Hand-over after the visit to the cabling wholesaler

Their customers are installers who fit modular plugs to network and telephone cable on site. They want a hand-held modular crimping tool under their own label, 50,000 a year. Our works cost should stay under 9 euros.

**Plugs.** One tool must take 8P, 6P and 4P plugs to IEC 60603-7 and TIA-1096, with nothing to swap. The bodies are 11.68, 9.65 and 7.65 mm wide (up to 0.1 mm over) and 6.6 mm high. The contacts stand at 1.02 mm pitch in slots 0.56 mm wide. After crimping they must stand 6.02 ±0.13 mm above the plug's underside. Crimping takes about 1,200, 900 and 600 N, three quarters of it on the contacts and the rest on the cable's jacket clamp.

**Hand.** A full crimp may take at most 300 N. Fully open, the tool may measure at most 100 mm across the middle of the hand.

**Mistakes.** Half-crimped plugs are their main complaint. The tool must not let go of a plug before the crimp is complete. If something jams, the user must be able to free it, and a 300 N squeeze on a jam must do no damage.

**Cable.** The tool must also cut cable, strip flat cable 6 ±1 mm long without touching the wires, and score the jacket of round cable of 5 to 6 mm.

**Size.** At most 220 mm long, 26 mm thick and 400 g, for a belt pouch.

**Use.** Up to 100 plugs a day, in plaster dust. It spends the night in a damp van.

**Design reasoning**

**What 1,200 N at the plug asks of one hand**

The 8P plug sets the highest load, though the 6P plug, farther from the hinge, takes the hardest squeeze. With 300 N available, the 8P lever ratio must be well above 4, because friction and the squeeze that proves the crimp complete also cost force. The same 300 N on a jam then loads the tool harder than any crimp.

The height window is the other hard target. It is 0.26 mm wide in all, and pin play and flexing arms use up as much.

**Hinge at the nose, plug between hinge and hand**

Pliers with the plugs ahead of the hinge are the obvious alternative. The work stations need about 70 mm of length, and the middle of the hand lies 42 mm from the end. At the 220 mm limit this leaves a 108 mm lever: 1,200 × 20.3 / 108 = 226 N before friction.

With the hinge at the nose, the hand works at 145 mm within a shorter tool: 1,200 × 20.3 / 145 = 168 N. The 6P plug governs, with 900 × 34.1 / 145 = 212 N. That is low enough to do without a toggle and its extra links and pins. A 300 N jam gives 300 × 145 / 20.3 = 2,140 N at the 8P punches.

The arms swing 11°. This lifts the 8P punches 3.6 mm, so the comb stands 9.3 mm above the nest floor and a 6.6 mm plug slides in freely.

**Folded arms, one inside the other**

Two solid forged arms, 165 × 20 × 12 mm, would weigh 620 g. Forged to an I-section they could meet 400 g, but they would still need machining that 9 euros doesn't allow. Each arm is therefore a U of 1.5 mm C45 sheet from a progressive die, hardened and blackened. The die asks for one thickness, generous bend radii and rounded corners. The pin holes are sized in line after folding.

The punch arm is 12 mm wide and runs inside the 15.2 mm nest arm. Side by side, two 12 mm arms and the pivot's ends would pass 26 mm. The cheeks blend into the spines with R2.5, as the stress peaks there: an estimated 450 MPa in the nest arm at a full crimp, still to be tested. A 300 N jam would make it 450 × 2,140 / 1,200 = 800 MPa, so the arms must be hardened to yield above that. The hardness has still to be set.

**Three plugs at two stations**

The 8P nest stands nearest the hinge, at 19.7 mm. At the second station, 33.5 mm, an 8P crimp would take 1,200 × 34.1 / 145 = 282 N and leave nothing for friction. The 6P and 4P plugs share the second station: 6P enters from the front, 4P from behind. A third station would add about 14 mm of length and another pin.

**Driving the contacts straight**

A comb fixed to the arm would be simplest. But the outer 8P contacts are 7.14 mm apart, so each degree short of closed would tilt the row by 0.12 mm, nearly the whole tolerance on one side. Instead, a 3.9 mm pin in the punch arm runs in a slot in each punch, and the punches slide straight in guides.

Each plug has a comb for the contacts and a blunt punch for the jacket clamp, driven in one stroke. All are blanked from C45 and hardened. The comb ribs are 0.32 mm wide, which leaves 0.12 mm a side in the plug's slots. The 8P comb is 0.30 mm longer than the height alone asks, the others 0.24 mm, to make up for play and flex under load.

**One block to hold everything in line**

The nests, guides, closed stop, cutting anvil and blade guard are one zinc die casting. Milled steel would cost too much. Glass-filled nylon is roughly ten times less stiff and would add to a flex that already fills the height window.

Casting asks for draft, so the guides of the combs are broached afterwards, to 0.04 mm of play over 7.1 mm. As they crimp, the combs can tilt only 0.3°.

Two 4 mm rivets, upset to fill their holes, clamp the block between the nest arm's walls. If one of them took a whole jam in one wall, it would see 2,140 / 12.6 = 170 MPa in shear.

**No half crimps**

A ratchet keeps the tool from reopening early. A toothed sector near the hinge, at 30 mm radius, would need teeth of 0.66 mm pitch for the same clicks. A strut between the grips shortens by 14 mm over the stroke, so its five teeth can have 1.48 mm pitch and be milled.

The strut is a hardened rack that slides in a folded S355 housing. The pawl is longer than its pivot stands above the teeth, so it props the rack until it drops into a relief at full closure. A knob on its spindle lifts it out to free a jam.

The release must come after the arms meet their stop, and tolerances move it. An eccentric bush with six places in the rack shifts it by up to 0.95 mm. The fifth place is the working one.

**Blades and cradle**

Three blades of 0.8 mm stainless 420 resist the damp. Two close to a gap of 1.2 mm, meant to cut a flat jacket and spare the wires. The third cuts cable on the block's anvil and runs into a groove without touching it. Round cable lies in a cradle, 4.5 mm below the end of the upper blade; at 4.8 mm, 5 mm cable would be scored only 0.2 mm deep. Behind the blade's end, the punch arm's wall steps down to a shoulder 0.5 mm short of the edge. Without it, shutting the arms would cut 1.5 mm into a 6 mm cable.

**Grips and bought parts**

Each grip is a PP core with a TPE skin moulded over it. It is pushed on its arm and caught by lanced barbs. The grips also shut in the strut's two dowels, which need no clips. Screws, E-clips, dowels and spacers are bought. The other pins and rivets are cold-headed.

**Order of assembly**

1. Rivet the block and its front plate into the nest arm. Screw on the lower blade and drop in the punches.
2. Screw the other two blades on the punch arm. Lay in the opening spring, then fit that arm, the pins and the clips.
3. Build the strut, carry it in between the arms and pin it.
4. Crimp a sample, set the bush and gauge the contacts.
5. Push on the grips and oil the joints.

**Check against the brief**

- **Plugs, nothing to swap:** met. Side play is 0.075 mm at the plug's nose; draft opens it to about 0.2 mm at the mouth. A plug 0.1 mm over width keeps 0.025 mm a side, so the cast nests must be gauged.
- **Contact height:** to be tested. Empty, the 8P comb closes to 5.72 mm and the others to about 5.8, below the window on purpose. The estimate under load is 5.9 to 6.1 mm. If the contacts took the whole 1,200 N, they would stand too high, and the comb would have to be longer.
- **Hand force:** to be tested; estimated at 250 N to the release for 8P and 280 N for 6P.
- **Span:** met, 88 mm of the 100 allowed.
- **No early release:** to be tested. It depends on the bush; at its first place the ratchet lets go too early, so no tool may leave unset.
- **Freeing a jam:** to be tested. The knob does it, with a squeeze that unloads the pawl. The pawl clears the teeth at 44° of tilt and can turn to 54°, but 300 N must be enough to unload it on every tooth.
- **300 N on a jam:** to be tested by a proof load. The doubts are the nest arm at 800 MPa, the housing's lip, which may see 130 N, and the 8P comb, whose neck stands 4 mm out of its guide when the tool is open.
- **Cutting cable:** to be tested. 300 N at the hand gives 850 N at the blade.
- **Flat cable:** length not yet safe, 6.0 mm at the lower blade and 6.8 mm at the upper, which is only 0.2 mm inside the limit. The punch arm's side play takes 0.1 mm of that, and casting and sheet tolerances may take the rest. The block's depth stop must move 0.4 mm toward the blades. Sparing the wires is to be tested.
- **Round cable:** missed above 5 mm. Shut, the blade scores 5 mm cable 5.0 - 4.5 = 0.5 mm deep, and the shoulder holds thicker cable to the same depth. But thicker cable keeps the arms apart, at 6 mm by 1.0 mm, and the user must stop there and free the ratchet with the knob. Before release, the cradle must be sprung to give way by at least that much. The spring's force and fixing have still to be worked out, and the model lacks it. This has to be proved on real cable, and it adds to the works cost.
- **Size:** met, 195 mm long and 23 mm thick, against 220 and 26 mm.
- **Mass:** met. The design mass is 325 g; the parts add up to about 340 g, against 400 g.
- **100 plugs a day, dust and damp:** to be tested. Blackened steel needs its oil.
- **Works cost:** not costed. Folded arms, one casting for many jobs, cold-headed pins and the missing toggle serve it. Whether it stays under 9 euros is open until parts and assembly are priced at 50,000 a year.
- **Own label:** not in the model yet. The wholesaler must be asked for the mark and its place.

design.py (build123d, millimetres) builds the pieces and their assembly, and ends with product, the parts list, where each made piece names the folder of its shop programs. Its other words: bodies: what moves as one, the first standing still; joins: how the copies of a body hold; joints: a tree, each at 0 in the pose drawn; after: joints that move first; holds_by: the pair that keeps a setting, or hand, or load; stops: copies that meet at the end of a range; loops: pins that close a linkage; springs: their two ends; order: each copy with the way it comes from, and how far; show: about six seconds of the product at work; stands: false if it is held, hung or bolted down; along: threaded on before the wire is fixed; in_place: wound, tied or threaded where it sits; yearly: how many are made in a year; spec: the ratings, loads, sizes and flows of such a product; turn: leaves its place by turning. Part 1 of 2:

FILE: design.py
"""Ratcheting crimper for 8P, 6P and 4P modular plugs.

Each arm is drawn closed, about the pivot: x toward the grips, z = 0 midway between its walls."""
from functools import cache
from math import asin, atan2, cos, degrees, hypot, radians, sin, sqrt, tan

from build123d import *


POSE, OPEN = 4, 11  # degrees from closed: as the ratchet holds it, and on the stop pin
PLAY = 0.1  # comes off the pins

# Arms. Outlines are corners (x, y, radius).
SHEET, BEND = 1.5, 2.25
PUNCH_HALF = 6  # half the width over the walls
BLOCK_HALF = PUNCH_HALF + PLAY  # the block fills the nest arm, so that its rivets clamp solid
NEST_HALF = BLOCK_HALF + SHEET
SPINE, SPINE_START, SPINE_R = 24, 12.7, 2.5  # SPINE_R blends the cheeks into the spine
FOLD = SPINE - BEND - SHEET  # the walls are flat up to here
NEUTRAL = BEND + 0.43 * SHEET
NOSE, NOSE_R, CHEEK = 7.5, 14, 21.8  # CHEEK is measured round the bend
TANG_END = 160
TAPER = 6.2  # degrees, of the inner edges of tangs and grips
GRIP_CORNER, GRIP_LIP = (83, 5.8), 1.9
PIVOT_D, PIN_D, TAIL_D, DOWEL_HOLE = 6, 4, 3, 3.05  # holes
STOP_PIN, NOSE_RIVET = (6.7, -5.8), (4.2, -16.4)
NEST_RIVETS = [(15.5, -14.6), (38.6, -14.6)]
RIVET_D = 4  # their shanks
RACK_PIN, HOUSING_PIN = (88.5, -14.6), (141.8, 17.4)
TANG_EDGE, CRANK, CRANK_FLAT = -10.2, 35, 1.6  # the cradle is cranked in from the tang's edge
CRADLE_X, CRADLE_W = 63, 7.4

# Nests and combs: plugs to IEC 60603-7 and TIA-1096
X8, X6, FLOOR, ROOF = 19.7, 33.5, -7.5, 0.9
PLUG = {8: 11.68, 6: 9.65, 4: 7.65}  # each up to 0.1 wider
LATCH, LATCH_DEPTH = {8: 6.5, 6: 6.5, 4: 5.3}, 3.1
SIDE_PLAY, NOSE_STOP = 0.075, 0.6
CONTACT_PITCH, RIB_GAP, RIB_HEIGHT = 1.02, 0.7, 1.2  # the ribs enter slots 0.56 wide
CRIMP_HEIGHT, TAKE_UP = 6.02, {X8: 0.3, X6: 0.24}  # what the pins' play and the arms give away under a crimp
BRIDGE_TOP, BRIDGE_HALF, BRIDGE_END, DRAFT = 8, 11.5, 42.3, 1
FINGER_Z, GUSSET = 9.3, (39.5, 49.5, 7.1)  # the finger's underside, and the gusset at its root

# Punches, from the pin's slot
PIN_Y = {X8: 14.2, X6: 13.5}
PIN_LEAD = 0.6  # closed, each pin stands this far past its nest: it crosses the comb's middle while the contacts are driven
SLOT, SLOT_X, SLOT_Y = 7.6, -1.1, PLAY / 2  # the pin lies on the slot's loaded flank
PUNCH_T, COMB_T, ARCH_T, ARCH_RISE = 2, 2.5, 1.5, 1.5
SHOULDER, JACKET_TIP, JACKET_W, CAST_PLAY = 8.3, -2.3, {8: 7.5, 6: 5.35, 4: 4.6}, 0.24
NECK = {poles: max(poles, 6) * CONTACT_PITCH - RIB_GAP for poles in PLUG}
GUIDE_PLAY, FACE_PLAY = 0.04, 0.12  # of a comb's ground flanks, and of its faces, in a broached guide
INNER_COMB_Z, STOP_8P = 1.4, -PUNCH_HALF - COMB_T - 0.2

# Blades: screw, length, edge and back below and above the screw
BLADE_T, BEVEL, SCREW_HOLE, PEG_D, PEG_H, COLLAR, SCREW_LENGTH = 0.8, 22, 3.2, 2.4, 0.7, 1.2, 5
UPPER_BLADE = dict(at=(54.4, 5.5), length=23.2, edge=5, back=4.4, pegs=8.6)
LOWER_BLADE = dict(at=(51.3, -6.4), length=14.8, edge=5.7, back=3.8, pegs=0)  # its back stands on a ledge of the block
CUTTER = dict(at=(51.1, 5.5), length=13.6, edge=8.5, back=5.2, pegs=5.7)
PEG_RISE, STRIP_LENGTH = 1, 6
ANVIL_TOP, ANVIL_LOW, ANVIL_X, GROOVE_PLAY = -2.4, -4.8, (42.8, 58.7), (0.4, 0.2)  # the cutter clears its groove's floor and side

# Ratchet, from the mouth of its housing: x along the rack
CASE_T, CASE_BEND, CASE_GAP, CASE_LENGTH, SLEEVE_TOP = 1, 0.8, 3.4, 51.6, 9.4
CASE_HALF, CASE_FOLD = CASE_GAP / 2 + CASE_T, CASE_BEND + CASE_T
LIP, LIP_FOLD = 17, SLEEVE_TOP - CASE_FOLD
EAR, KNOB, ANCHOR = (40.4, 22.7), (36.4, 12.4), (48.6, 12.4)
RACK_T, RACK_EYE_Y, RACK_BACK, RACK_TOP = 2.5, 0.5, CASE_T + 0.05, 8.2  # its tumbled back slides on the housing's floor
TEETH, TOOTH_PITCH, TOOTH_ROOT, TOOTH_R, FLANK, RELIEF = 5, 1.48, 7.1, 0.1, 45, 6.1
PAWL_T, PAWL_TIP, PAWL_WEDGE, PAWL_TILT, PAWL_HUB, PAWL_EYE, PAWL_TAIL, KEY = 2, 0.45, 14, 30, 4.45, 4.1, 1.5, 3.2
RIDE = 44  # the pawl's tilt where it is clear of the crests
# A tab, lanced from the rear wall, stands between the pawl's tail and its lug and ends the knob's turn both ways
KNOB_TURN, TAB_ANGLE, TAB_R, TAB_W, TAB_L, LUG_R, LUG_W = 54, 82, 4.85, 3, 3, 6.2, 2.5
PAWL_REACH = (KNOB[1] - TOOTH_ROOT - PAWL_TIP / cos(radians(FLANK)) - 0.01) / cos(radians(PAWL_TILT))  # to the tip's centre
ANCHOR_FRONT, ANCHOR_REAR, EYE_D, JOURNAL_FRONT, JOURNAL_REAR = 2.2, 1.8, 1.2, 4, 3  # holes
EAR_HOLE, JOURNAL_PLAY = 3.1, 0.14  # room to run in punched and hardened holes
# An eccentric bush passes through the rack. Its six places in the rack's hexagon set the release, up to 0.95 later than the first, where it is put in.
# It works at the fifth, 0.8 later: this takes up the strut's play, and the ratchet lets go only with the arms squeezed on their stop
BUSH_D, BUSH_L, BUSH_R, BUSH_HEX, ECCENTRIC, BUSH_TURN, RACK_EYE_R = 7.6, 4.75, 0.4, 5.7, 0.45, -60, 6.4
# Spacers centre the housing in its arm and, with the bush, the rack in the other
SPACER_BORE, SPACER_D, SPACER_L, RACK_SPACER_D, RACK_SPACER_L = 3.2, 6, 1.5, 8, 4.5
BUSH_HEX_L = 2 * (BLOCK_HALF - PLAY) - BUSH_L - RACK_SPACER_L

# Springs
WIRE, COIL_R, COIL_PITCH, LEG_ANGLE, LEG, FOOT_LEG = 2, 4.6, 2.05, 42.5, 26.2, 18.5
PAWL_SPRING_D, PAWL_WIRE = 3, 0.3

# Grips. Rows: x on the inner edge, x and y on the back, the core's back, width
GRIP_ROWS = [(83, 67, 29.8, 25.7, 20.6), (83.8, 67.6, 31.2, 25.7, 22.4), (86.3, 72, 31.6, 25.9, 22.8), (89.3, 77, 29.3, 26, 22.5),
             (95, 87, 28.5, 26.2, 22), (106, 104, 28.2, 26.2, 21.5), (124, 124, 28.6, 26.3, 21), (144, 144, 30.3, 27, 20.6),
             (162, 162, 32.2, 27.6, 20.2), (174, 174, 33.4, 27.7, 19.6), (181.5, 181.5, 33.4, 27.4, 18.6)]
GRIP_TIP = [(184.4, 16.8, 32.4, 16.6), (185.8, 18.2, 30.4, 11.5), (186.5, 20.5, 27.5, 2.6)]  # x, inner edge, back, width
CORE_TIP = [(183.6, 18, 27, 13), (184.3, 19, 26, 2.6)]
SKIN, SKIN_EDGE = 1.2, [(55, 21, 0), (79.5, 23, 8), (89.5, 11.3, 9), (183, 20.9, 3), (190, 26.5, 0)]
GRIP_RIB, RIB_PRESS = [(93, 13.1, 0.5), (TANG_END, 15.9, 0), (TANG_END, 20.9, 0), (93, 16.6, 0.5)], 0.04
BARB, BARB_L, BARB_W, BARB_RISE = (100, 15.2), 4, 3.2, 10  # lanced from each tang wall: they sink into the skin that fills a window of the core, and catch on its edge
GROOVES, GROOVE_R = [131, 141, 154.5, 169.5], 1.6
GRIP_SLOT, GRIP_SLOT_END, POCKET_START, POCKET_END = 7, 158, 50, 181.6


def turned(point, angle):
    return tuple(Vector(point).rotate(Axis.Z, angle))[:2]


def inner_edge(x, inset=0):
    return GRIP_CORNER[1] + (x - GRIP_CORNER[0]) * tan(radians(TAPER)) + inset


def tang(y):
    """The corners that end a wall whose inner edge runs at y."""
    side = 1 if y > 0 else -1
    knee = GRIP_CORNER[0] + (abs(y) - inner_edge(GRIP_CORNER[0], GRIP_LIP)) / tan(radians(TAPER))
    return [(knee, y, 20), (TANG_END, side * inner_edge(TANG_END, GRIP_LIP), 1.5)]


def strut(opening):
    """Heading of the ratchet strut, and the distance along it from pin to pin."""
    dx, dy = (b - a for a, b in zip(RACK_PIN, turned(HOUSING_PIN, opening)))
    offset = EAR[1] - RACK_EYE_Y
    return degrees(atan2(dy, dx) - asin(offset / hypot(dx, dy))), sqrt(dx**2 + dy**2 - offset**2)


def punch_pin(x, opening=POSE):
    return turned((x + PIN_LEAD, PIN_Y[x]), opening)


HEEL_ANGLE = degrees(atan2(STOP_PIN[1], STOP_PIN[0])) - OPEN
HEEL = [(*turned((r, y), HEEL_ANGLE), c) for r, y, c in [(11.5, (PLAY - PIN_D) / 2, 1), (6.3, (PLAY - PIN_D) / 2, 1.5), (6.3, 6, 3)]]
SILL = FLOOR - 0.15  # flush with the mouths of the nests' drafted floors
NEST_NOSE = [(-NOSE, NOSE, 7.4), (6.1, NOSE, 7.4), (7.9, -0.8, 1)]
FRONT_8P = [(13.4, -0.8, 1), (13.4, SILL, 0.5), (16.3, SILL, 1), (17.2, -11.5, 3.6), (24.3, -11.5, 2.5), (26.6, SILL, 1.5)]
FRONT_6P = [(30.2, SILL, 0.7), (31, -10.8, 2.2), (39.4, -10.8, 4.3), (39.4, -0.8, 1), (43, -0.8, 1), (43.9, -2.3, 0.8)]
# The block's apron and its anvil stand out through the rear wall
REAR_WINDOWS = [(12, -0.8, 1), (12, -10.1, 2), (27, -10.1, 2), (30, -10.8, 2), (39.4, -10.8, 4.3), (39.4, -0.8, 1),
                (ANVIL_X[0] - 0.2, -0.8, 1), (ANVIL_X[0] - 0.2, ANVIL_LOW, 0.8), (ANVIL_X[1] + 0.2, ANVIL_LOW, 0.8), (ANVIL_X[1] + 0.2, 0, 0.8)]
SCREW_NOTCH = [(LOWER_BLADE["at"][0] + dx, y, r) for dx, y, r in [(-3.5, -2.3, 1), (-3.5, -9.9, 3.4), (3.5, -9.9, 3.4), (3.5, -2.3, 1)]]
NEST_EAR = [(61.2, 0, 0.8), (61.2, TANG_EDGE, 0.8)]
# Cables of 5 to 6.2 lie on the cradle's floor. Shut, one of 5 is scored 0.5 deep
CRADLE = [(CRADLE_X, -3, 0.3), (CRADLE_X + 1.4, -4, 2.5), (CRADLE_X + 5.4, -4, 3), (CRADLE_X + 5.6, 0, 0.8), (CRADLE_X + CRADLE_W, 0, 0.8)]
NEST_FRONT = [*NEST_NOSE, *FRONT_8P, *FRONT_6P, *SCREW_NOTCH, (58.3, -2.3, 0.8), (58.7, 0, 0.8), *NEST_EAR, *tang(TANG_EDGE)]
NEST_REAR = [*NEST_NOSE, *REAR_WINDOWS, *NEST_EAR, *tang(TANG_EDGE)]
# The shoulder at y = 1, behind the end of the upper blade, lands on round cable and lets the edge 0.5 into it
PUNCH_WALL = [(-NOSE, -7, 7), (3, -11.5, 2), *HEEL, (8.9, BRIDGE_TOP, 6.5), (42.9, BRIDGE_TOP, 1), (42.9, 2, 1),
              (61.5, 2, 0.8), (62.3, 1, 0.8), (66.6, 1, 0.8),
              (67.3, 0.5, 0.8), (70, 0.5, 0.8), (70, 8.7, 1), *tang(8.7)]
# The raised pad round the nests is a plate of its own rather than an emboss in the wall
PLATE = [(10.9, -19.2, 4.4), (42.6, -19.2, 4.4), (42.6, -6.9, 0.8), (39.4, -6.9, 0.8), (39.4, -10.8, 3), (31, -10.8, 2.2),
         (30.2, SILL, 0.7), (26.6, SILL, 1.5), (24.3, -11.5, 2.5), (18.3, -11.5, 2), (16.4, -10.2, 1.5), (10.9, -10.2, 4.4)]
BLOCK = [(11, -18.8, 3.5), (19.2, -18.8, 3), (21.2, -15.3, 1.5), (32.9, -15.3, 1.5), (34.9, -18.8, 2.5), (42.8, -18.8, 3), (42.8, -11.7, 1.5),
         (60.8, -11.7, 2), (60.8, ANVIL_TOP, 0.8), (BRIDGE_END - 0.5, ANVIL_TOP, 0.8), (BRIDGE_END - 0.7, 2, 0), (11, 2, 0)]
CORED = [(26.6, -11.4), (41.4, -8), (46.4, -7.3), (56.9, -7.3)]  # against porosity
# The nests' floors run on under the outer punches: behind as an apron under the 8P comb and the 4P punch, in front as a ledge
APRON = [(12.1, 2, 0), (12.1, -9.9, 2), (39.3, -9.9, 3.6), (39.3, -0.5, 0), (41, -0.5, 0), (41, 2, 0)]
LEDGE = [(X6 + LATCH[6] / 2, FLOOR, 0), (X6 + LATCH[6] / 2, -10.4, 0.5), (38.5, -9.2, 2), (39, FLOOR, 0)]
ANVIL = [(ANVIL_X[0], ANVIL_TOP, 0), (ANVIL_X[0], ANVIL_LOW, 0.8), (ANVIL_X[1], ANVIL_LOW, 0.8), (ANVIL_X[1], ANVIL_TOP, 0)]
LANDING = BRIDGE_TOP + (PUNCH_HALF - SHEET) * tan(radians(DRAFT))  # the punch arm's walls land on the bridge
BRIDGE = [(10.4, 0.6, 1), (39.3, 0.6, 0), (39.5, -0.5, 0.5), (BRIDGE_END, -0.5, 0.5), (BRIDGE_END - 0.3, LANDING, 1), (10.4, LANDING, 5.5)]
# The finger's notch is opened out, so that on the ratchet's last click the upper blade's screw stands free in it
FINGER = [(41, 0, 0), (44.3, 0, 0.5), (44.5, 4.2, 2), (50.4, 6.6, 1.5), (51.9, 10, 2.8), (56.9, 10, 2.8), (58, 6.1, 1.5),
          (65.5, 6.5, 5), (69, 9.3, 1.8), (62, 14.1, 8), (45, 14.3, 4), (40, 7.5, 0)]
FLAG = [(28.3, SLEEVE_TOP, 1.5), (27, 16.5, 6), (37.8, 27, 4), (43.6, 25.4, 3), (CASE_LENGTH, 16, 2)]

# The pawl sits in the second gap of the teeth, and drops off the last tooth as the arms meet their stop.
# Its spring then centres it, and it trails back over the teeth tilted the other way.
RACK_ZERO = strut(POSE)[1] - EAR[0]  # from the rack's eye to the housing's mouth
FIRST_TOOTH = RACK_ZERO + KNOB[0] + PAWL_REACH * sin(radians(PAWL_TILT)) + 1.5 * TOOTH_PITCH
LAST_TOOTH = FIRST_TOOTH - (TEETH - 1) * TOOTH_PITCH
CREST = TOOTH_ROOT + TOOTH_PITCH / 2 * tan(radians(FLANK))
RAMP = (CREST - RELIEF) / tan(radians(FLANK))
RACK_TEETH = [(FIRST_TOOTH - k * TOOTH_PITCH / 2, TOOTH_ROOT if k % 2 else CREST, TOOTH_R) for k in range(2 * TEETH - 1)]
BUSH_X, BUSH_Y = -ECCENTRIC * sin(radians(BUSH_TURN)), RACK_EYE_Y + ECCENTRIC * cos(radians(BUSH_TURN))
RACK_HEX = BUSH_HEX + 0.15
RACK_END = [(BUSH_X - RACK_EYE_R, BUSH_Y - RACK_EYE_R, 6.3), (BUSH_X + 4.2, BUSH_Y - RACK_EYE_R, 6.3), (10.8, RACK_BACK, 4),
            (RACK_ZERO + 46, RACK_BACK, 1.3), (RACK_ZERO + 46, RELIEF, 1.3), (FIRST_TOOTH + RAMP, RELIEF, 1)]
RACK_SHANK = [(LAST_TOOTH - RAMP, RELIEF, 1), (LAST_TOOTH - 7, RELIEF, 1.3), (LAST_TOOTH - 9, RACK_TOP, 1.3), (BUSH_X - RACK_EYE_R, RACK_TOP, 7)]
PAWL_POINT = PAWL_REACH + PAWL_TIP / sin(radians(PAWL_WEDGE))
PAWL_ROOT = (PAWL_POINT - PAWL_HUB) * tan(radians(PAWL_WEDGE))
LUG = [(*turned((r, CASE_T / 2 + y), TAB_ANGLE + KNOB_TURN), c) for r, y, c in [(PAWL_HUB, 0, 0.4), (LUG_R, 0, 0.5), (LUG_R - 0.5, LUG_W, 1)]]
PAWL = [(0, -PAWL_POINT, PAWL_TIP), (PAWL_ROOT, -PAWL_HUB, 0.6), (3.1, -3.1, 3), (PAWL_EYE + PAWL_TAIL, -0.8, 1.5), (PAWL_EYE + PAWL_TAIL, 0.8, 1.5),
        (1.8, PAWL_HUB, 3.5), (-1.8, PAWL_HUB, 3.5), *LUG, (-PAWL_HUB, 0.2, 0.4), (-PAWL_HUB, -2.9, 4), (-PAWL_ROOT, -PAWL_HUB, 0.6)]


def outline(corners):
    """A face through corners (x, y, radius)."""
    with BuildSketch() as sketch:
        Polygon(*[c[:2] for c in corners], align=None)
        for x, y, radius in corners:
            if radius:
                fillet(sketch.vertices().sort_by_distance((x, y, 0))[0], radius)
    return sketch.sketch


def drafted(corners, start, end, angle=DRAFT):
    """A prism from z = start to end that narrows by this angle."""
    plane = Plane((0, 0, start), z_dir=(0, 0, end - start))
    with BuildPart() as prism:
        extrude(Pos(Z=start) * outline(corners), abs(end - start), dir=plane.z_dir)
        draft(prism.faces().filter_by(Plane.XY, reverse=True), plane, angle)
    return prism.part


def channel(half, back, mouth, t, r):
    """Section (y, z) of a folded U."""
    inside = back - t * (1 if back > mouth else -1)
    return outline([(mouth, half, 0), (back, half, r + t), (back, -half, r + t), (mouth, -half, 0),
                    (mouth, t - half, 0), (inside, t - half, r), (inside, half - t, r), (mouth, half - t, 0)])


def nose_cut(x, half, side):
    """What the nose's outline takes out of the fold at x."""
    rise = sqrt(NOSE_R**2 - min(x + NOSE - NOSE_R, 0) ** 2) - NOSE_R + CHEEK - FOLD
    y, z, a = FOLD, half - BEND - SHEET, rise / NEUTRAL
    corners = [(y + sin(a), z + cos(a)), (y + 5 * sin(a), z + 5 * cos(a)), (y + 6, z + 5 * cos(a))]
    return Plane.YZ.offset(x) * outline([(side * y, up * z, 0) for up in (1, -1) for y, z in corners[::up]])


def folded_arm(half, side, front, rear):
    """A U with its spine on that side of the pivot, and two walls with these edges."""
    level = NOSE_R - NOSE  # from here on the cheek's edge is straight
    start = level - sqrt(NOSE_R**2 - (NOSE_R - CHEEK + FOLD) ** 2)
    with BuildPart() as arm:
        with BuildSketch(Plane.YZ.offset(start)):
            add(channel(half, side * SPINE, side * (FOLD - 1), SHEET, BEND))
        extrude(amount=TANG_END - start)
        loft([nose_cut(start + (level - start) * k / 4, half, side) for k in range(5)], mode=Mode.SUBTRACT)
        extrude(nose_cut(level, half, side), SPINE_START - level, dir=(1, 0, 0), mode=Mode.SUBTRACT)
        corners = arm.edges().filter_by(GeomType.LINE).filter_by(Axis.Z, reverse=True)
        fillet(corners.filter_by_position(Axis.X, SPINE_START - PLAY, SPINE_START + PLAY), SPINE_R)
        for z, edge in ((half - SHEET, front), (-half, rear)):
            with BuildSketch(Plane.XY.offset(z)):
                add(outline([(TANG_END, side * CHEEK, 0), (-NOSE, side * CHEEK, NOSE_R), *edge]))
                Rectangle(400, 2 * FOLD, mode=Mode.INTERSECT)
            extrude(amount=SHEET)
        root, high = BARB[0] + BARB_L / 2, BARB_L * sin(radians(BARB_RISE))
        for way in (1, -1):
            for z, mode in ((half, Mode.ADD), (half - SHEET, Mode.SUBTRACT)):
                with BuildSketch(Plane.XZ.offset(-side * BARB[1])):
                    add(outline([(root, way * z, 0), (root - BARB_L, way * z, 0), (root - BARB_L, way * (z + high), 0)]))
                extrude(amount=BARB_W / 2, both=True, mode=mode)
    return arm.part


def crank_section():
    """Section (y, z) of the cradle's crank."""
    a, inner, outer = radians(CRANK), BEND, BEND + SHEET
    run = (inner + outer) * tan(a / 2) + CRANK_FLAT
    top = (TANG_EDGE + outer * tan(a / 2), NEST_HALF)
    under = (TANG_EDGE + inner * tan(a / 2), NEST_HALF - SHEET)
    dy, dz = run * cos(a), -run * sin(a)
    return outline([(TANG_EDGE - 1, top[1], 0), (*top, outer), (top[0] + dy, top[1] + dz, inner), (1, top[1] + dz, 0),
                    (1, under[1] + dz, 0), (under[0] + dy, under[1] + dz, outer), (*under, inner), (TANG_EDGE - 1, under[1], 0)])


def make_nest_arm():
    with BuildPart() as cradle:
        with BuildSketch(Plane.YZ.offset(CRADLE_X)):
            add(crank_section())
        extrude(amount=CRADLE_W)
        extrude(outline([(CRADLE_X, -12, 0), *CRADLE, (CRADLE_X + CRADLE_W, -12, 0)]), NEST_HALF + 1, both=True, mode=Mode.INTERSECT)
    with BuildPart() as arm:
        add(folded_arm(NEST_HALF, -1, NEST_FRONT, NEST_REAR))
        add(cradle.part)
        for at, d in [((0, 0), PIVOT_D), (STOP_PIN, PIN_D), (RACK_PIN, DOWEL_HOLE), (NOSE_RIVET, TAIL_D), *[(p, RIVET_D) for p in NEST_RIVETS]]:
            with Locations(at):
                Hole(d / 2)
        with Locations((*NOSE_RIVET, NEST_HALF)):
            Hole(PIN_D / 2, SHEET + 1)
    return arm.part


def pegs(blade):
    x, y = blade["at"]
    return [(x + way * blade["pegs"], y + PEG_RISE) for way in (-1, 1)]

def make_punch_arm():
    with BuildPart() as arm:
        add(folded_arm(PUNCH_HALF, 1, PUNCH_WALL, PUNCH_WALL))
        for at, d in [((0, 0), PIVOT_D), (HOUSING_PIN, DOWEL_HOLE), (punch_pin(X8, 0), PIN_D), (punch_pin(X6, 0), PIN_D)]:
            with Locations(at):
                Hole(d / 2)
        for blade, way in ((UPPER_BLADE, 1), (CUTTER, -1)):
            with Locations((*blade["at"], way * (PUNCH_HALF - SHEET))):  # an M3 thread in a drawn collar
                Cylinder((3 + SHEET) / 2, 2 * COLLAR)
                Cylinder(1.5, 2 * SHEET + 1, mode=Mode.SUBTRACT)
            with Locations([(*p, way * PUNCH_HALF) for p in pegs(blade)]):  # half-sheared pegs
                Cylinder(PEG_D / 2, 2 * PEG_H)
            with Locations([(*p, way * (PUNCH_HALF - SHEET)) for p in pegs(blade)]):
                Cylinder(PEG_D / 2, 2 * PEG_H, mode=Mode.SUBTRACT)
    return arm.part

def make_nest_plate():
    with BuildPart() as plate:
        with BuildSketch():
            add(outline(PLATE))
            with Locations(NEST_RIVETS):
                Circle(RIVET_D / 2, mode=Mode.SUBTRACT)
        extrude(amount=SHEET)
    return plate.part


def nest(x, poles):
    """The plug's section, latch down, with play."""
    w, latch, low = PLUG[poles] / 2 + SIDE_PLAY, LATCH[poles] / 2, FLOOR - LATCH_DEPTH
    half = [(latch, low, 0.8), (latch, FLOOR, 0), (w, FLOOR, 0), (w, ROOF, 0)]
    return [(x + way * dx, y, r) for way in (1, -1) for dx, y, r in half[::way]]


def nest_8p():
    """Drawn from the front only, so that it is closest round the contacts."""
    return drafted(nest(X8, 8), STOP_8P, BRIDGE_HALF + 1, -0.52)


# Guides: nest, poles, underside, thickness
JACKET_GUIDES = [(X8, 8, PUNCH_HALF, PUNCH_T), (X6, 6, PUNCH_HALF + ARCH_RISE, ARCH_T), (X6, 4, -PUNCH_HALF - ARCH_RISE - ARCH_T, ARCH_T)]
COMB_GUIDES = [(X8, 8, -PUNCH_HALF - COMB_T, COMB_T), (X6, 6, INNER_COMB_Z, COMB_T), (X6, 4, -INNER_COMB_Z - COMB_T, COMB_T)]


def guide(x, z, width, t, taper=0):
    """A slot through the bridge."""
    with BuildPart() as slot:
        with BuildSketch(Plane.XZ.offset(0.5 - ROOF)), Locations((x, z)):
            Rectangle(width, t)
        extrude(amount=ROOF - BRIDGE_TOP - 1, taper=-taper)
    return slot.part


def jacket_guides():
    """As cast, with room for the radii under the punch's head."""
    with BuildPart() as slots:
        for x, poles, z, t in JACKET_GUIDES:
            add(guide(x, z + t / 2, JACKET_W[poles] + CAST_PLAY, t + CAST_PLAY, 0.5))
            with Locations((x, BRIDGE_TOP, z + t / 2)):
                Box(JACKET_W[poles] + 2.2, 1.8, t + 0.4)
    return slots.part


def comb_guides():
    return [guide(x, z + t / 2, NECK[poles] + GUIDE_PLAY, t + FACE_PLAY) for x, poles, z, t in COMB_GUIDES]


def cutter_groove():
    """The cutter's edge passes half a millimetre below the anvil's face here, and touches nothing."""
    (below, beside), z = GROOVE_PLAY, -PUNCH_HALF - BLADE_T
    low, rise = CUTTER["at"][1] - CUTTER["edge"] - below, 1.4
    with BuildPart() as groove:
        with BuildSketch(Plane.YZ.offset(ANVIL_X[0] - 0.1)):
            Polygon((low, z - beside), (low + rise, z - beside - 0.05), (low + rise, z + beside + rise * tan(radians(BEVEL))), (low, z + beside), align=None)
        extrude(amount=ANVIL_X[1] - ANVIL_X[0] + 0.2)
    return groove.part


def under_finger():
    """The room under the finger and its gusset, which opens toward the punch arm with draft."""
    start, end, low = GUSSET
    with BuildPart() as room:
        with BuildSketch(Plane.XZ):
            Polygon((0, -15), (80, -15), (80, FINGER_Z), (end, FINGER_Z), (start, low), (start, FINGER_Z), (0, FINGER_Z), align=None)
        extrude(amount=40, both=True)
    return Rot(X=DRAFT) * room.part


def make_nest_block(cores=None):
    """With cores: as cast, before the combs' guides are broached."""
    blade_z, (blade_x, blade_y) = PUNCH_HALF - BLADE_T, LOWER_BLADE["at"]
    with BuildPart() as block:
        with BuildSketch(Plane.XY.offset(BRIDGE_HALF)):
            add(outline(FINGER))
        extrude(amount=-5)
        add(under_finger(), mode=Mode.SUBTRACT)
        add([drafted(APRON, 0, STOP_8P), drafted(ANVIL, 0, STOP_8P), drafted(LEDGE, NOSE_STOP, NEST_HALF + SHEET)])
        for way, poles in ((1, 6), (-1, 4)):  # the 4P plug enters from behind
            add(drafted(BLOCK, 0, way * BLOCK_HALF))
            add(drafted(BRIDGE, 0, way * BRIDGE_HALF))
            add(drafted(nest(X6, poles), way * NOSE_STOP, way * BRIDGE_HALF, -DRAFT), mode=Mode.SUBTRACT)
        add(nest_8p(), mode=Mode.SUBTRACT)
        with Locations([(X8 + way * 5.5, ROOF + 1, STOP_8P) for way in (-1, 1)]):  # lugs that stop the 8P plug's nose
            Box(3.2, 4.2, BRIDGE_HALF + STOP_8P, align=(Align.CENTER, Align.MAX, Align.MAX))
        with Locations((X6, FLOOR + 1.5)):  # the rim of this window stops both plugs
            Box(LATCH[4] - 0.6, 8.4, 3, mode=Mode.SUBTRACT)
        add([jacket_guides(), *(cores or comb_guides()), cutter_groove()], mode=Mode.SUBTRACT)
        with Locations((blade_x, blade_y - LOWER_BLADE["back"], blade_z)):  # the lower blade's seat
            Box(LOWER_BLADE["length"] + 2 * PLAY, 10, 2, align=(Align.CENTER, Align.MIN, Align.MIN), mode=Mode.SUBTRACT)
        with BuildSketch(Plane.XZ.offset(3)), Locations((55, blade_z - STRIP_LENGTH - 1)):  # depth stop for flat cable
            Rectangle(6, 2)
        extrude(amount=-4.2, taper=DRAFT)
        with Locations(CORED):
            for turn in (0, 180):
                Cone(1.4, 1.65, BLOCK_HALF, rotation=(turn, 0, 0), align=(Align.CENTER, Align.CENTER, Align.MIN), mode=Mode.SUBTRACT)
        with Locations(NEST_RIVETS):
            Hole(RIVET_D / 2)
        with Locations(LOWER_BLADE["at"]):
            Hole(1.5)  # M3
    return block.part


def punch_corners(x, neck, head, top, tip, tip_r, corner=2.5, shoulder=SHOULDER, throat=1, shift=0):
    """A punch, from its pin's height: the head's half width, top and shift, and the tip and shoulders when closed."""
    neck, shoulder = neck / 2, shoulder - PIN_Y[x]
    half = [(neck, 0, tip - PIN_Y[x], tip_r), (neck, 0, shoulder, throat), (head, shift, shoulder, 1), (head, shift, top, corner)]
    return [(way * dx + aside, y, r) for way in (1, -1) for dx, aside, y, r in half[::way]]


def comb_corners(poles, stock=0):
    """Its head is centred on the slot and stays clear of the bridge"""
    x = X8 if poles == 8 else X6
    return punch_corners(x, NECK[poles] + 2 * stock, 6.9, 5.2, FLOOR + CRIMP_HEIGHT - TAKE_UP[x], 0, shoulder=8.5, throat=0.5, shift=SLOT_X)


FLAT_PUNCH = punch_corners(X8, JACKET_W[8], 6.4, 5.1, JACKET_TIP, 1)
ARCHED_PUNCHES = {poles: punch_corners(X6, JACKET_W[poles], 6.5, 5.6, JACKET_TIP - 0.5, 0.8, 1.5) for poles in (6, 4)}
ARCH_SLOT_X = {6: SLOT_X, 4: -SLOT_X}  # the 4P punch lies the other way up


def slotted(corners, t, slot_x=SLOT_X):
    with BuildPart() as punch:
        with BuildSketch():
            add(outline(corners))
            with Locations((slot_x, SLOT_Y)):
                SlotOverall(SLOT, PIN_D, mode=Mode.SUBTRACT)
        extrude(amount=t)
    return punch.part


def make_8p_punch():
    return slotted(FLAT_PUNCH, PUNCH_T)


def arch(lift=0, reach=9):
    """Corners (x, z) of the arched punch's underside, or of a face so far above it."""
    slope = radians(30)
    knee = 4.1 + lift * tan(slope / 2)
    half = [(knee, lift, BEND + lift), (reach, lift - (reach - knee) * tan(slope), 0)]
    return [(way * x, z, r) for way in (-1, 1) for x, z, r in half[::way]]


def make_arched_punch(poles):
    """For 6P and 4P plugs: its sides stand on the arm and hold the tip out over the plug's jacket clamp."""
    with BuildPart() as punch:
        with BuildSketch(Plane.XZ):
            add(outline(arch() + arch(ARCH_T)[::-1]))
        extrude(amount=20, both=True)
        add(Pos(Z=-ARCH_RISE) * slotted(ARCHED_PUNCHES[poles], ARCH_RISE + ARCH_T + 1, ARCH_SLOT_X[poles]), mode=Mode.INTERSECT)
    return punch.part


def rib_gaps(poles):
    """Middles of the saw cuts; the 4P comb loses the outer ribs of its 6P blank."""
    gaps = [(k - poles / 2) * CONTACT_PITCH for k in range(1, poles)]
    return gaps + [way * (2 * CONTACT_PITCH + dx) for way in (-1, 1) for dx in (0, 0.5) if poles == 4]


def make_comb(poles):
    corners = comb_corners(poles)
    with BuildPart() as comb:
        add(slotted(corners, COMB_T))
        for x in rib_gaps(poles):
            with Locations((x, corners[0][1], 0)):
                Box(RIB_GAP, 2 * RIB_HEIGHT, 3 * COMB_T, mode=Mode.SUBTRACT)
    return comb.part


def blade_corners(length, edge, back, pegs, **_):
    x, y, w = length / 2, PEG_RISE, PEG_D / 2 + PLAY
    notch = [(x, y - w, 0.4), (pegs - w, y - w, w - 0.05), (pegs - w, y + w, w - 0.05), (x, y + w, 0.4)] if pegs else []
    half = [(x, -edge, 0), *notch, (x, back, 1.5)]
    return [(way * dx, dy, r) for way in (1, -1) for dx, dy, r in half[::way]]


def make_blade(blade):
    edge = blade["edge"]
    with BuildPart() as part:
        with BuildSketch():
            add(outline(blade_corners(**blade)))
            Circle(SCREW_HOLE / 2, mode=Mode.SUBTRACT)
        extrude(amount=BLADE_T)
        with BuildSketch(Plane.YZ):
            Polygon((-edge, 0), (3 - edge, 3 * tan(radians(BEVEL))), (-edge, 2), align=None)
        extrude(amount=blade["length"], both=True, mode=Mode.SUBTRACT)
    return part.part


# Pins and rivets: head (across, high), shank, grip, and a tail that is set or a clip's groove
SHANK = PIN_D - PLAY
PINS = {"Pivot pin": dict(head=(9.6, 2), d=PIVOT_D - 0.12, grip=2 * NEST_HALF + PLAY, groove=(4, 0.75)),
        "Stop pin": dict(head=(6, 1.3), d=SHANK, grip=2 * NEST_HALF + PLAY, groove=(3.2, 0.65)),
        "Nest rivet": dict(head=(5.9, 1.3), d=RIVET_D, grip=2 * NEST_HALF + SHEET, tail=(RIVET_D, 0), swell=0.06),  # upset to fill its holes
        "Nose rivet": dict(head=(5.7, 1.3), d=SHANK, grip=2 * NEST_HALF, tail=(TAIL_D - PLAY, SHEET)),
        "8P pin": dict(head=(8.4, 1.6), d=SHANK, grip=2 * PUNCH_HALF + PUNCH_T + COMB_T + 4 * PLAY, groove=(3.2, 0.65)),
        "6P pin": dict(head=(8.4, 1.6), d=SHANK, grip=2 * (PUNCH_HALF + ARCH_RISE + ARCH_T) + 4 * PLAY, groove=(3.2, 0.65)),
        "Anchor pin": dict(head=(3.3, 0.8), d=ANCHOR_FRONT - PLAY, grip=2 * CASE_HALF, tail=(ANCHOR_REAR - PLAY, CASE_T))}


def pin_corners(head, d, grip, groove=None, tail=None, swell=0, rolled=True):
    """Half section (r, z), the head on z = 0. Before it is rolled over, a hollow tail is a tube of the same volume."""
    if swell and not rolled:
        d, grip, tail = d - swell, grip * (d / (d - swell)) ** 2, (d - swell, 0)
    corners = [(0, head[1], 0), (head[0] / 2, head[1], 0.35 * head[1]), (head[0] / 2, 0, 0), (d / 2, 0, 0)]
    if groove:
        r, low = groove[0] / 2, -grip - groove[1]
        cut = [(d / 2, -grip, 0), (r, -grip, 0), (r, low, 0), (d / 2, low, 0)]
        return corners + cut * rolled + [(d / 2, low - 1.3, 0.4), (0, low - 1.3, 0)]
    r, length = tail[0] / 2, tail[1]
    bore, rim, high = 0.6 * r, 1.45 * r, 0.45 * r
    if length:
        corners += [(d / 2, length - grip, 0), (r, length - grip, 0)]
    if rolled:
        corners += [(r, -grip, 0), (rim, -grip, 0), (rim, -grip - high, 0.6 * high), (bore, -grip - high, 0.4 * high)]
    else:
        end = -grip - 0.93 * high * (rim**2 - bore**2) / (r**2 - bore**2)
        corners += [(r, end, 0), (bore, end, 0)]
    return corners + [(bore, -grip, 0), (0, -grip + 0.5 * bore, 0)]


def make_pin(name, rolled=True):
    with BuildPart() as pin:
        with BuildSketch(Plane.XZ):
            add(outline(pin_corners(**PINS[name], rolled=rolled)))
        revolve()
    return pin.part


HOUSING_HOLES = [(EAR, EAR_HOLE, EAR_HOLE), (KNOB, JOURNAL_FRONT, JOURNAL_REAR), (ANCHOR, ANCHOR_FRONT, ANCHOR_REAR)]  # front, rear
HOUSING_FRONT = [(0, SLEEVE_TOP, 0.5), *FLAG]
LIP_RELIEF = [(LIP, LIP_FOLD - 0.5, 0.5), (LIP + 1.3, LIP_FOLD - 0.5, 0.5), (LIP + 4, SLEEVE_TOP, 1.5)]
HOUSING_REAR = [(0, LIP_FOLD, 0), (LIP, LIP_FOLD, 0), *LIP_RELIEF, *FLAG]


def make_ratchet_housing():
    inside, tip = SLEEVE_TOP - CASE_T, CASE_GAP / 2 - PLAY
    with BuildPart() as housing:
        with BuildSketch(Plane.YZ):
            add(channel(CASE_HALF, 0, CASE_FOLD + 1, CASE_T, CASE_BEND))
        extrude(amount=CASE_LENGTH)
        for z, edge in ((CASE_GAP / 2, HOUSING_FRONT), (-CASE_HALF, HOUSING_REAR)):
            with BuildSketch(Plane.XY.offset(z)):
                add(outline([(CASE_LENGTH, CASE_FOLD, 0), (0, CASE_FOLD, 0), *edge]))
            extrude(amount=CASE_T)
        with BuildSketch(Plane.YZ):  # the lip that closes the sleeve over the rack
            add(outline([(5, -CASE_HALF, 0), (SLEEVE_TOP, -CASE_HALF, CASE_FOLD), (SLEEVE_TOP, tip, 0), (inside, tip, 0),
                         (inside, -CASE_GAP / 2, CASE_BEND), (5, -CASE_GAP / 2, 0)]))
        extrude(amount=LIP)
        with Locations(Pos(*KNOB, -CASE_HALF) * Rot(Z=TAB_ANGLE) * Pos(X=TAB_R)):  # the knob's stop
            Box(TAB_W, TAB_L, CASE_T, align=Align.MIN, mode=Mode.SUBTRACT)
            Box(TAB_W, CASE_T, TAB_L + CASE_T / 2, align=(Align.MIN, Align.CENTER, Align.MIN))
        for at, front, rear in HOUSING_HOLES:
            for d, z in ((front, CASE_HALF), (rear, -CASE_HALF)):
                with Locations((*at, z)):
                    Cylinder(d / 2, 3 * CASE_T, mode=Mode.SUBTRACT)
    return housing.part


def make_rack():
    with BuildPart() as rack:
        with BuildSketch():
            add(outline(RACK_END + RACK_TEETH + RACK_SHANK))
            with Locations((BUSH_X, BUSH_Y)):
                RegularPolygon(RACK_HEX / 2, 6, major_radius=False, mode=Mode.SUBTRACT)
        extrude(amount=RACK_T / 2, both=True)
    return rack.part


def make_rack_bush():
    with BuildPart() as bush:
        with BuildSketch():
            Circle(BUSH_D / 2)
        extrude(amount=BUSH_L)
        fillet(bush.edges().sort_by(Axis.Z)[-1], BUSH_R)
        with BuildSketch():
            RegularPolygon(BUSH_HEX / 2, 6, major_radius=False)
        extrude(amount=-BUSH_HEX_L)
        with Locations((0, -ECCENTRIC)):
            Hole(DOWEL_HOLE / 2)
    return bush.part


def make_pawl():
    with BuildPart() as pawl:
        with BuildSketch():
            add(outline(PAWL))
            RegularPolygon((KEY + PLAY) / 2, 6, major_radius=False, mode=Mode.SUBTRACT)
            with Locations((PAWL_EYE, 0)):
                Circle(EYE_D / 2, mode=Mode.SUBTRACT)
        extrude(amount=PAWL_T / 2, both=True)
    return pawl.part


KNOB_TOP, KNOB_END, SOCKET, SOCKET_DEPTH, KEY_HALF = 8.8, -4.6, 2.5, 1.8, 1.4
KNOB_GROOVE = (2.3, -CASE_HALF - PLAY, -CASE_HALF - PLAY - 0.65)
KNOB_FRONT, KNOB_REAR = (JOURNAL_FRONT - JOURNAL_PLAY) / 2, (JOURNAL_REAR - JOURNAL_PLAY) / 2
KNOB_PROFILE = [(0, KNOB_TOP, 0), (3.2, KNOB_TOP, 2.5), (4.1, 7, 0.5), (4.1, 6.2, 0.3), (2.7, 6.2, 0.3), (2.7, CASE_HALF + PLAY, 0),
                (KNOB_FRONT, CASE_HALF + PLAY, 0), (KNOB_FRONT, -KEY_HALF, 0), (KNOB_REAR, -KEY_HALF, 0), (KNOB_REAR, KNOB_END, 0.3), (0, KNOB_END, 0)]


def make_release_knob():
    with BuildPart() as knob:
        with BuildSketch(Plane.XZ):
            add(outline(KNOB_PROFILE))
            with Locations((KNOB_GROOVE[0] / 2, KNOB_GROOVE[2])):
                Rectangle(1, KNOB_GROOVE[1] - KNOB_GROOVE[2], align=Align.MIN, mode=Mode.SUBTRACT)
        revolve()
        with BuildSketch():  # the hexagon that keys the pawl
            Circle(3)
            RegularPolygon(KEY / 2, 6, major_radius=False, mode=Mode.SUBTRACT)
        extrude(amount=KEY_HALF, both=True, mode=Mode.SUBTRACT)
        with BuildSketch(Plane.XY.offset(KNOB_TOP)):
            RegularPolygon(SOCKET / 2, 6, major_radius=False)
        extrude(amount=-SOCKET_DEPTH, mode=Mode.SUBTRACT)
    return knob.part


# The opening spring's foot bears on the nose rivet, its leg on the punch arm's spine.
FOOT_ANGLE = degrees(atan2(NOSE_RIVET[1], NOSE_RIVET[0]) + asin((COIL_R + (SHANK + WIRE) / 2) / hypot(*NOSE_RIVET)))
COIL_ANGLE = 3 * 360 + 180 - (LEG_ANGLE + POSE - FOOT_ANGLE)
COIL_RISE = COIL_PITCH * COIL_ANGLE / 360
FOOT_END = Vector(FOOT_LEG, -COIL_R, -COIL_RISE / 2).rotate(Axis.Z, FOOT_ANGLE)
LEG_END = Vector(LEG, COIL_R, COIL_RISE / 2).rotate(Axis.Z, LEG_ANGLE + POSE)


def make_opening_spring():
    with BuildPart() as spring:
        with BuildLine() as path:
            coil = Helix(COIL_PITCH, COIL_RISE, COIL_R, (0, 0, -COIL_RISE / 2), lefthand=True, mode=Mode.PRIVATE).rotate(Axis.Z, FOOT_ANGLE - 90)
            Line(FOOT_END, coil @ 0)
            add(coil)
            Line(coil @ 1, LEG_END)
        with BuildSketch(Plane(FOOT_END, z_dir=coil @ 0 - FOOT_END)):
            Circle(WIRE / 2)
        sweep(path=path.wire(), transition=Transition.TRANSFORMED)
    return spring.part


EYE = Vector(KNOB) + Vector(PAWL_EYE, 0).rotate(Axis.Z, PAWL_TILT)
PULL = (Vector(ANCHOR) - EYE).normalized()
HOOKS = EYE + PULL * (EYE_D / 2 - PAWL_WIRE), Vector(ANCHOR) + PULL * ((ANCHOR_FRONT - PLAY) / 2 + PAWL_WIRE)
PAWL_SPRING_LENGTH = round((HOOKS[1] - HOOKS[0]).length, 2)

def make_pawl_spring():
    with BuildPart() as spring:
        with BuildSketch():
            Circle(PAWL_SPRING_D / 2)
            Circle(PAWL_SPRING_D / 2 - PAWL_WIRE, mode=Mode.SUBTRACT)
        extrude(amount=PAWL_SPRING_LENGTH)
    return spring.part


BODY_ROWS = [(x, inner_edge(x), xb, y, w) for x, xb, y, _, w in GRIP_ROWS]
CORE_ROWS = [(x, inner_edge(x, SKIN), xb, y, w - 2 * SKIN) for x, xb, _, y, w in GRIP_ROWS[2:]]

def grip_section(x0, y0, x1, y1, width):
    """A D from the inner edge to the back, leaning in from the parting plane for draft."""
    across, h = Vector(x1 - x0, y1 - y0), width / 2
    length = across.length
    a, b = min(4, 0.35 * length), min(8.5, 0.55 * length)
    with BuildSketch(Plane((x0, y0, 0), x_dir=across, z_dir=across.cross(Vector(0, 0, 1)))) as section:
        with BuildLine():
            Bezier((0, 0), (0.03 * h, 0.9 * h), (0.2 * a, h), (a, h))
            Line((a, h), (length - b, h))
            Bezier((length - b, h), (length - 0.28 * b, h), (length - 0.03 * h, 0.72 * h), (length, 0))
            mirror(about=Plane.XZ)
        make_face()
    return section.sketch


def grip_loft(rows, tip):
    """A smooth body: the corners between the rows are cut off first."""
    rows = rows + [(x, y0, x - (y1 - y0) * tan(radians(TAPER / 2)), y1, w) for x, y0, y1, w in tip]
    eased = [[p + (q - p) * k for p, q in zip(a, b)] for a, b in zip(rows, rows[1:]) for k in (0.25, 0.75)]
    with BuildPart() as body:
        loft([grip_section(*row) for row in [rows[0], *eased[1:], rows[-1]]])
    return body.part


@cache
def grip_body():
    return grip_loft(BODY_ROWS, GRIP_TIP)


@cache
def skin_zone():
    """Where the grip is soft: outside the skin's edge, outside the core's back, and in the barbs' windows."""
    with BuildPart() as zone:
        add([drafted([*SKIN_EDGE, (190, 40, 0), (55, 40, 0)], 0, z, -DRAFT) for z in (15, -15)])
        add(grip_loft(CORE_ROWS, CORE_TIP), mode=Mode.SUBTRACT)
        with Locations(BARB):
            Box(BARB_L + 0.6, BARB_W + 0.8, 30)
    return zone.part


@cache
def grip_pocket(half):
    """Room for a tang of that half width, and the slot for the strut; both open toward the front with draft."""
    def room(x, w, inset=GRIP_LIP):
        y, r = inner_edge(x, inset), min(BEND + SHEET, w - 1)
        return Plane.YZ.offset(x) * outline([(y, -w, 0.3), (SPINE, -w, r), (SPINE, w, r), (y, w, 0.3)])

    def slot(x):
        y, w = inner_edge(x), GRIP_SLOT / 2 + spread * (GRIP_SLOT_END - x)
        return Plane.YZ.offset(x) * outline([(y - 3, -w, 0), (y + 3, -w, 0), (y + 3, w, 0), (y - 3, w, 0)])

    spread = tan(radians(0.55))
    with BuildPart() as pocket:
        loft([room(POCKET_START, half + spread * (TANG_END - POCKET_START)), room(TANG_END, half)])
        loft([room(TANG_END, half - 0.6), room(POCKET_END, 5.1)])
        loft([slot(POCKET_START), slot(GRIP_SLOT_END)])
        for way in (1, -1):  # ribs that lie snug on the tang's walls
            extrude(Pos(Z=way * (half - RIB_PRESS)) * outline(GRIP_RIB), 2, dir=(0, 0, way), mode=Mode.SUBTRACT)
    return pocket.part


def make_grip_core(half):
    with BuildPart() as core:
        add(grip_body())
        add(skin_zone(), mode=Mode.SUBTRACT)
        add(grip_pocket(half), mode=Mode.SUBTRACT)
    return core.part


@cache
def grooves():
    """Four finger grooves across the back."""
    with BuildPart() as cuts:
        for x in GROOVES:
            a, b = next(pair for pair in zip(GRIP_ROWS, GRIP_ROWS[1:]) if pair[1][1] > x)
            back, width = (a[k] + (b[k] - a[k]) * (x - a[1]) / (b[1] - a[1]) for k in (2, 4))
            h = width / 2
            half = [(back + 0.2, 0.42 * h), (back - 1.3, 0.81 * h), (back - 4.3, h + 0.1), (back - 6.6, h + 2.2)]
            with BuildLine():
                path = Spline(*[(x, y, -z) for y, z in half[::-1]], (x, back + 0.55, 0), *[(x, y, z) for y, z in half])
            with BuildSketch(Plane(path @ 0, z_dir=path % 0)):
                Circle(GROOVE_R)
            sweep()
    return cuts.part


def make_grip_skin(half):
    with BuildPart() as skin:
        add(grip_body())
        add(skin_zone(), mode=Mode.INTERSECT)
        add(grooves(), mode=Mode.SUBTRACT)
        add(grip_pocket(half), mode=Mode.SUBTRACT)
    return skin.part


def pan_screw():
    """ISO 7045 M3."""
    with BuildPart() as screw:
        with BuildSketch(Plane.XZ):
            add(outline([(0, 2.4, 0), (2.8, 2.4, 1.3), (2.8, 0, 0), (1.5, 0, 0), (1.5, -SCREW_LENGTH, 0.3), (0, -SCREW_LENGTH, 0)]))
        revolve()
        for plane in (Plane.XZ, Plane.YZ):
            extrude(plane * outline([(-1.6, 2.5, 0), (-0.5, 0.8, 0), (0.5, 0.8, 0), (1.6, 2.5, 0)]), 0.35, both=True, mode=Mode.SUBTRACT)
    return screw.part


def e_clip(groove, outside, t):
    """DIN 6799."""
    with BuildPart() as clip:
        with BuildSketch():
            Circle(outside / 2)
            Circle(groove / 2, mode=Mode.SUBTRACT)
            Polygon((0, -0.4 * groove), (groove / 2, -0.4 * groove), (outside / 2, -0.6 * groove), (outside / 2, 0.6 * groove),
                    (groove / 2, 0.4 * groove), (0, 0.4 * groove), align=None, mode=Mode.SUBTRACT)
        extrude(amount=t)
    return clip.part


def dowel(length):
    """ISO 8734, hardened."""
    with BuildPart() as pin:
        Cylinder(1.5, length, align=(Align.CENTER, Align.CENTER, Align.MIN))
        chamfer(pin.edges().filter_by(GeomType.CIRCLE), 0.3)
    return pin.part


def spacer(outside, length):
    with BuildPart() as ring:
        with BuildSketch():
            Circle(outside / 2)
            Circle(SPACER_BORE / 2, mode=Mode.SUBTRACT)
        extrude(amount=length)
    return ring.part


# Places
FRAME = Pos(Z=BRIDGE_HALF)
ARM = FRAME * Rot(Z=POSE)
RACK_AT = FRAME * Pos(RACK_PIN) * Rot(Z=strut(POSE)[0]) * Pos(Y=-RACK_EYE_Y)
CASE = RACK_AT * Pos(X=RACK_ZERO)
PAWL_AT = CASE * Pos(KNOB) * Rot(Z=PAWL_TILT)
FLIP = Rot(X=180)
STOP_CLIP_TURN = 105  # its way on is clear between the rivets' tails


def at(frame, xy=(0, 0), z=0):
    return frame * Pos(*xy, z)


def punch_at(x, z):
    return at(FRAME, (x, punch_pin(x)[1]), z)


if __name__ == "__main__":
    rivet, ring, screw, clip = make_pin("Nest rivet"), spacer(SPACER_D, SPACER_L), pan_screw(), e_clip(3.2, 7, 0.6)
    head8, head6 = PUNCH_HALF + PUNCH_T + 2 * PLAY, PUNCH_HALF + ARCH_RISE + ARCH_T + 2 * PLAY
    assembly = Compound(children=[
        FRAME * make_nest_arm(),  # Nest arm-1
        FRAME * make_nest_block(),  # Nest block-1
        at(FRAME, z=NEST_HALF) * make_nest_plate(),  # Nest plate-1
        *[at(FRAME, p, NEST_HALF + SHEET) * rivet for p in NEST_RIVETS],  # Nest rivet
        at(FRAME, NOSE_RIVET, NEST_HALF) * make_pin("Nose rivet"),  # Nose rivet-1
        at(FRAME, z=NEST_HALF) * make_pin("Pivot pin"),  # Pivot pin-1
        at(FRAME, z=-NEST_HALF - PLAY) * FLIP * e_clip(4, 9, 0.7),  # Pivot clip-1
        at(FRAME, STOP_PIN, NEST_HALF) * make_pin("Stop pin"),  # Stop pin-1
        at(FRAME, STOP_PIN, -NEST_HALF - PLAY) * Rot(Z=STOP_CLIP_TURN) * FLIP * clip,  # Stop clip-1
        FRAME * make_opening_spring(),  # Opening spring-1
        ARM * make_punch_arm(),  # Punch arm-1
        punch_at(X8, PUNCH_HALF) * make_8p_punch(),  # 8P punch-1
        punch_at(X6, PUNCH_HALF + ARCH_RISE) * make_arched_punch(6),  # Arched punch-1
        punch_at(X6, -PUNCH_HALF - ARCH_RISE) * Rot(Y=180) * make_arched_punch(4),  # 4P punch-1
        punch_at(X8, -PUNCH_HALF - COMB_T) * make_comb(8),  # 8P comb-1
        punch_at(X6, INNER_COMB_Z) * make_comb(6),  # 6P comb-1
        punch_at(X6, -INNER_COMB_Z - COMB_T) * make_comb(4),  # 4P comb-1
        at(FRAME, punch_pin(X8), head8) * make_pin("8P pin"),  # 8P pin-1
        at(FRAME, punch_pin(X6), head6) * make_pin("6P pin"),  # 6P pin-1
        *[at(FRAME, punch_pin(x), z - PINS[pin]["grip"]) * Rot(Z=-90) * FLIP * clip
          for x, z, pin in ((X8, head8, "8P pin"), (X6, head6, "6P pin"))],  # Punch clip
        at(ARM, UPPER_BLADE["at"], PUNCH_HALF) * make_blade(UPPER_BLADE),  # Upper blade-1
        at(FRAME, LOWER_BLADE["at"], PUNCH_HALF - BLADE_T) * Rot(Z=180) * make_blade(LOWER_BLADE),  # Lower blade-1
        at(ARM, CUTTER["at"], -PUNCH_HALF - BLADE_T) * make_blade(CUTTER),  # Cutting blade-1
        at(ARM, UPPER_BLADE["at"], PUNCH_HALF + BLADE_T) * screw,  # Blade screw-1
        at(ARM, CUTTER["at"], -PUNCH_HALF - BLADE_T) * FLIP * screw,  # Blade screw-2
        at(FRAME, LOWER_BLADE["at"], PUNCH_HALF) * screw,  # Blade screw-3
        RACK_AT * make_rack(),  # Rack-1
        at(RACK_AT, (BUSH_X, BUSH_Y), RACK_T / 2) * Rot(Z=BUSH_TURN) * make_rack_bush(),  # Rack bush-1
        at(FRAME, RACK_PIN, -BLOCK_HALF) * spacer(RACK_SPACER_D, RACK_SPACER_L),  # Rack spacer-1
        CASE * make_ratchet_housing(),  # Ratchet housing-1
        PAWL_AT * make_pawl(),  # Pawl-1
        PAWL_AT * make_release_knob(),  # Release knob-1
        at(PAWL_AT, z=KNOB_GROOVE[1]) * FLIP * e_clip(2.3, 6, 0.6),  # Knob clip-1
        at(CASE, ANCHOR, CASE_HALF) * make_pin("Anchor pin"),  # Anchor pin-1
        CASE * Plane(HOOKS[0], z_dir=PULL).location * make_pawl_spring(),  # Pawl spring-1
        at(FRAME, RACK_PIN, -8) * dowel(16),  # Rack pin-1
        at(ARM, HOUSING_PIN, -6) * dowel(12),  # Housing pin-1
        *[at(ARM, HOUSING_PIN, z) * ring for z in (CASE_HALF + PLAY, -CASE_HALF - PLAY - SPACER_L)],  # Housing spacer
        FRAME * FLIP * make_grip_core(NEST_HALF),  # Nest grip core-1
        ARM * make_grip_core(PUNCH_HALF),  # Punch grip core-1
        FRAME * FLIP * make_grip_skin(NEST_HALF),  # Nest grip skin-1
        ARM * make_grip_skin(PUNCH_HALF),  # Punch grip skin-1
    ])

MID = BRIDGE_HALF
Z = [0, 0, 1]
PUNCHES = {"8P punch": ("8P punch-1", X8), "8P comb": ("8P comb-1", X8), "6P punch": ("Arched punch-1", X6),
           "6P comb": ("6P comb-1", X6), "4P punch": ("4P punch-1", X6), "4P comb": ("4P comb-1", X6)}
BLACK, C45, RIVET_STEEL, PIN_STEEL = "blackened steel", "steel C45", "cold-heading steel C10C", "bolt steel 23MnB4"


def made(name, material, finish=BLACK, **more):
    return {name: {"folder": name.lower().replace(" ", "_"), "material": material, "finish": finish, **more}}


def spot(frame, point):
    return list((frame * Pos(point)).position)


def travel(move):
    return sorted(move(opening) - move(POSE) for opening in (0, OPEN))


STROKE = [(POSE, RIDE, 0.2), (0, RIDE, 1), (0, 0, 0.2), (2, 0, 0.4), (5, -RIDE, 0.4), (OPEN, -RIDE, 0.8), (OPEN, 0, 0.3), (9, 0, 0.5),
          (6, RIDE, 0.6), (POSE, RIDE, 0.6), (POSE, PAWL_TILT, 0.2)]

product = {
    "name": "Ratcheting modular plug crimper",
    "yearly": 50000,
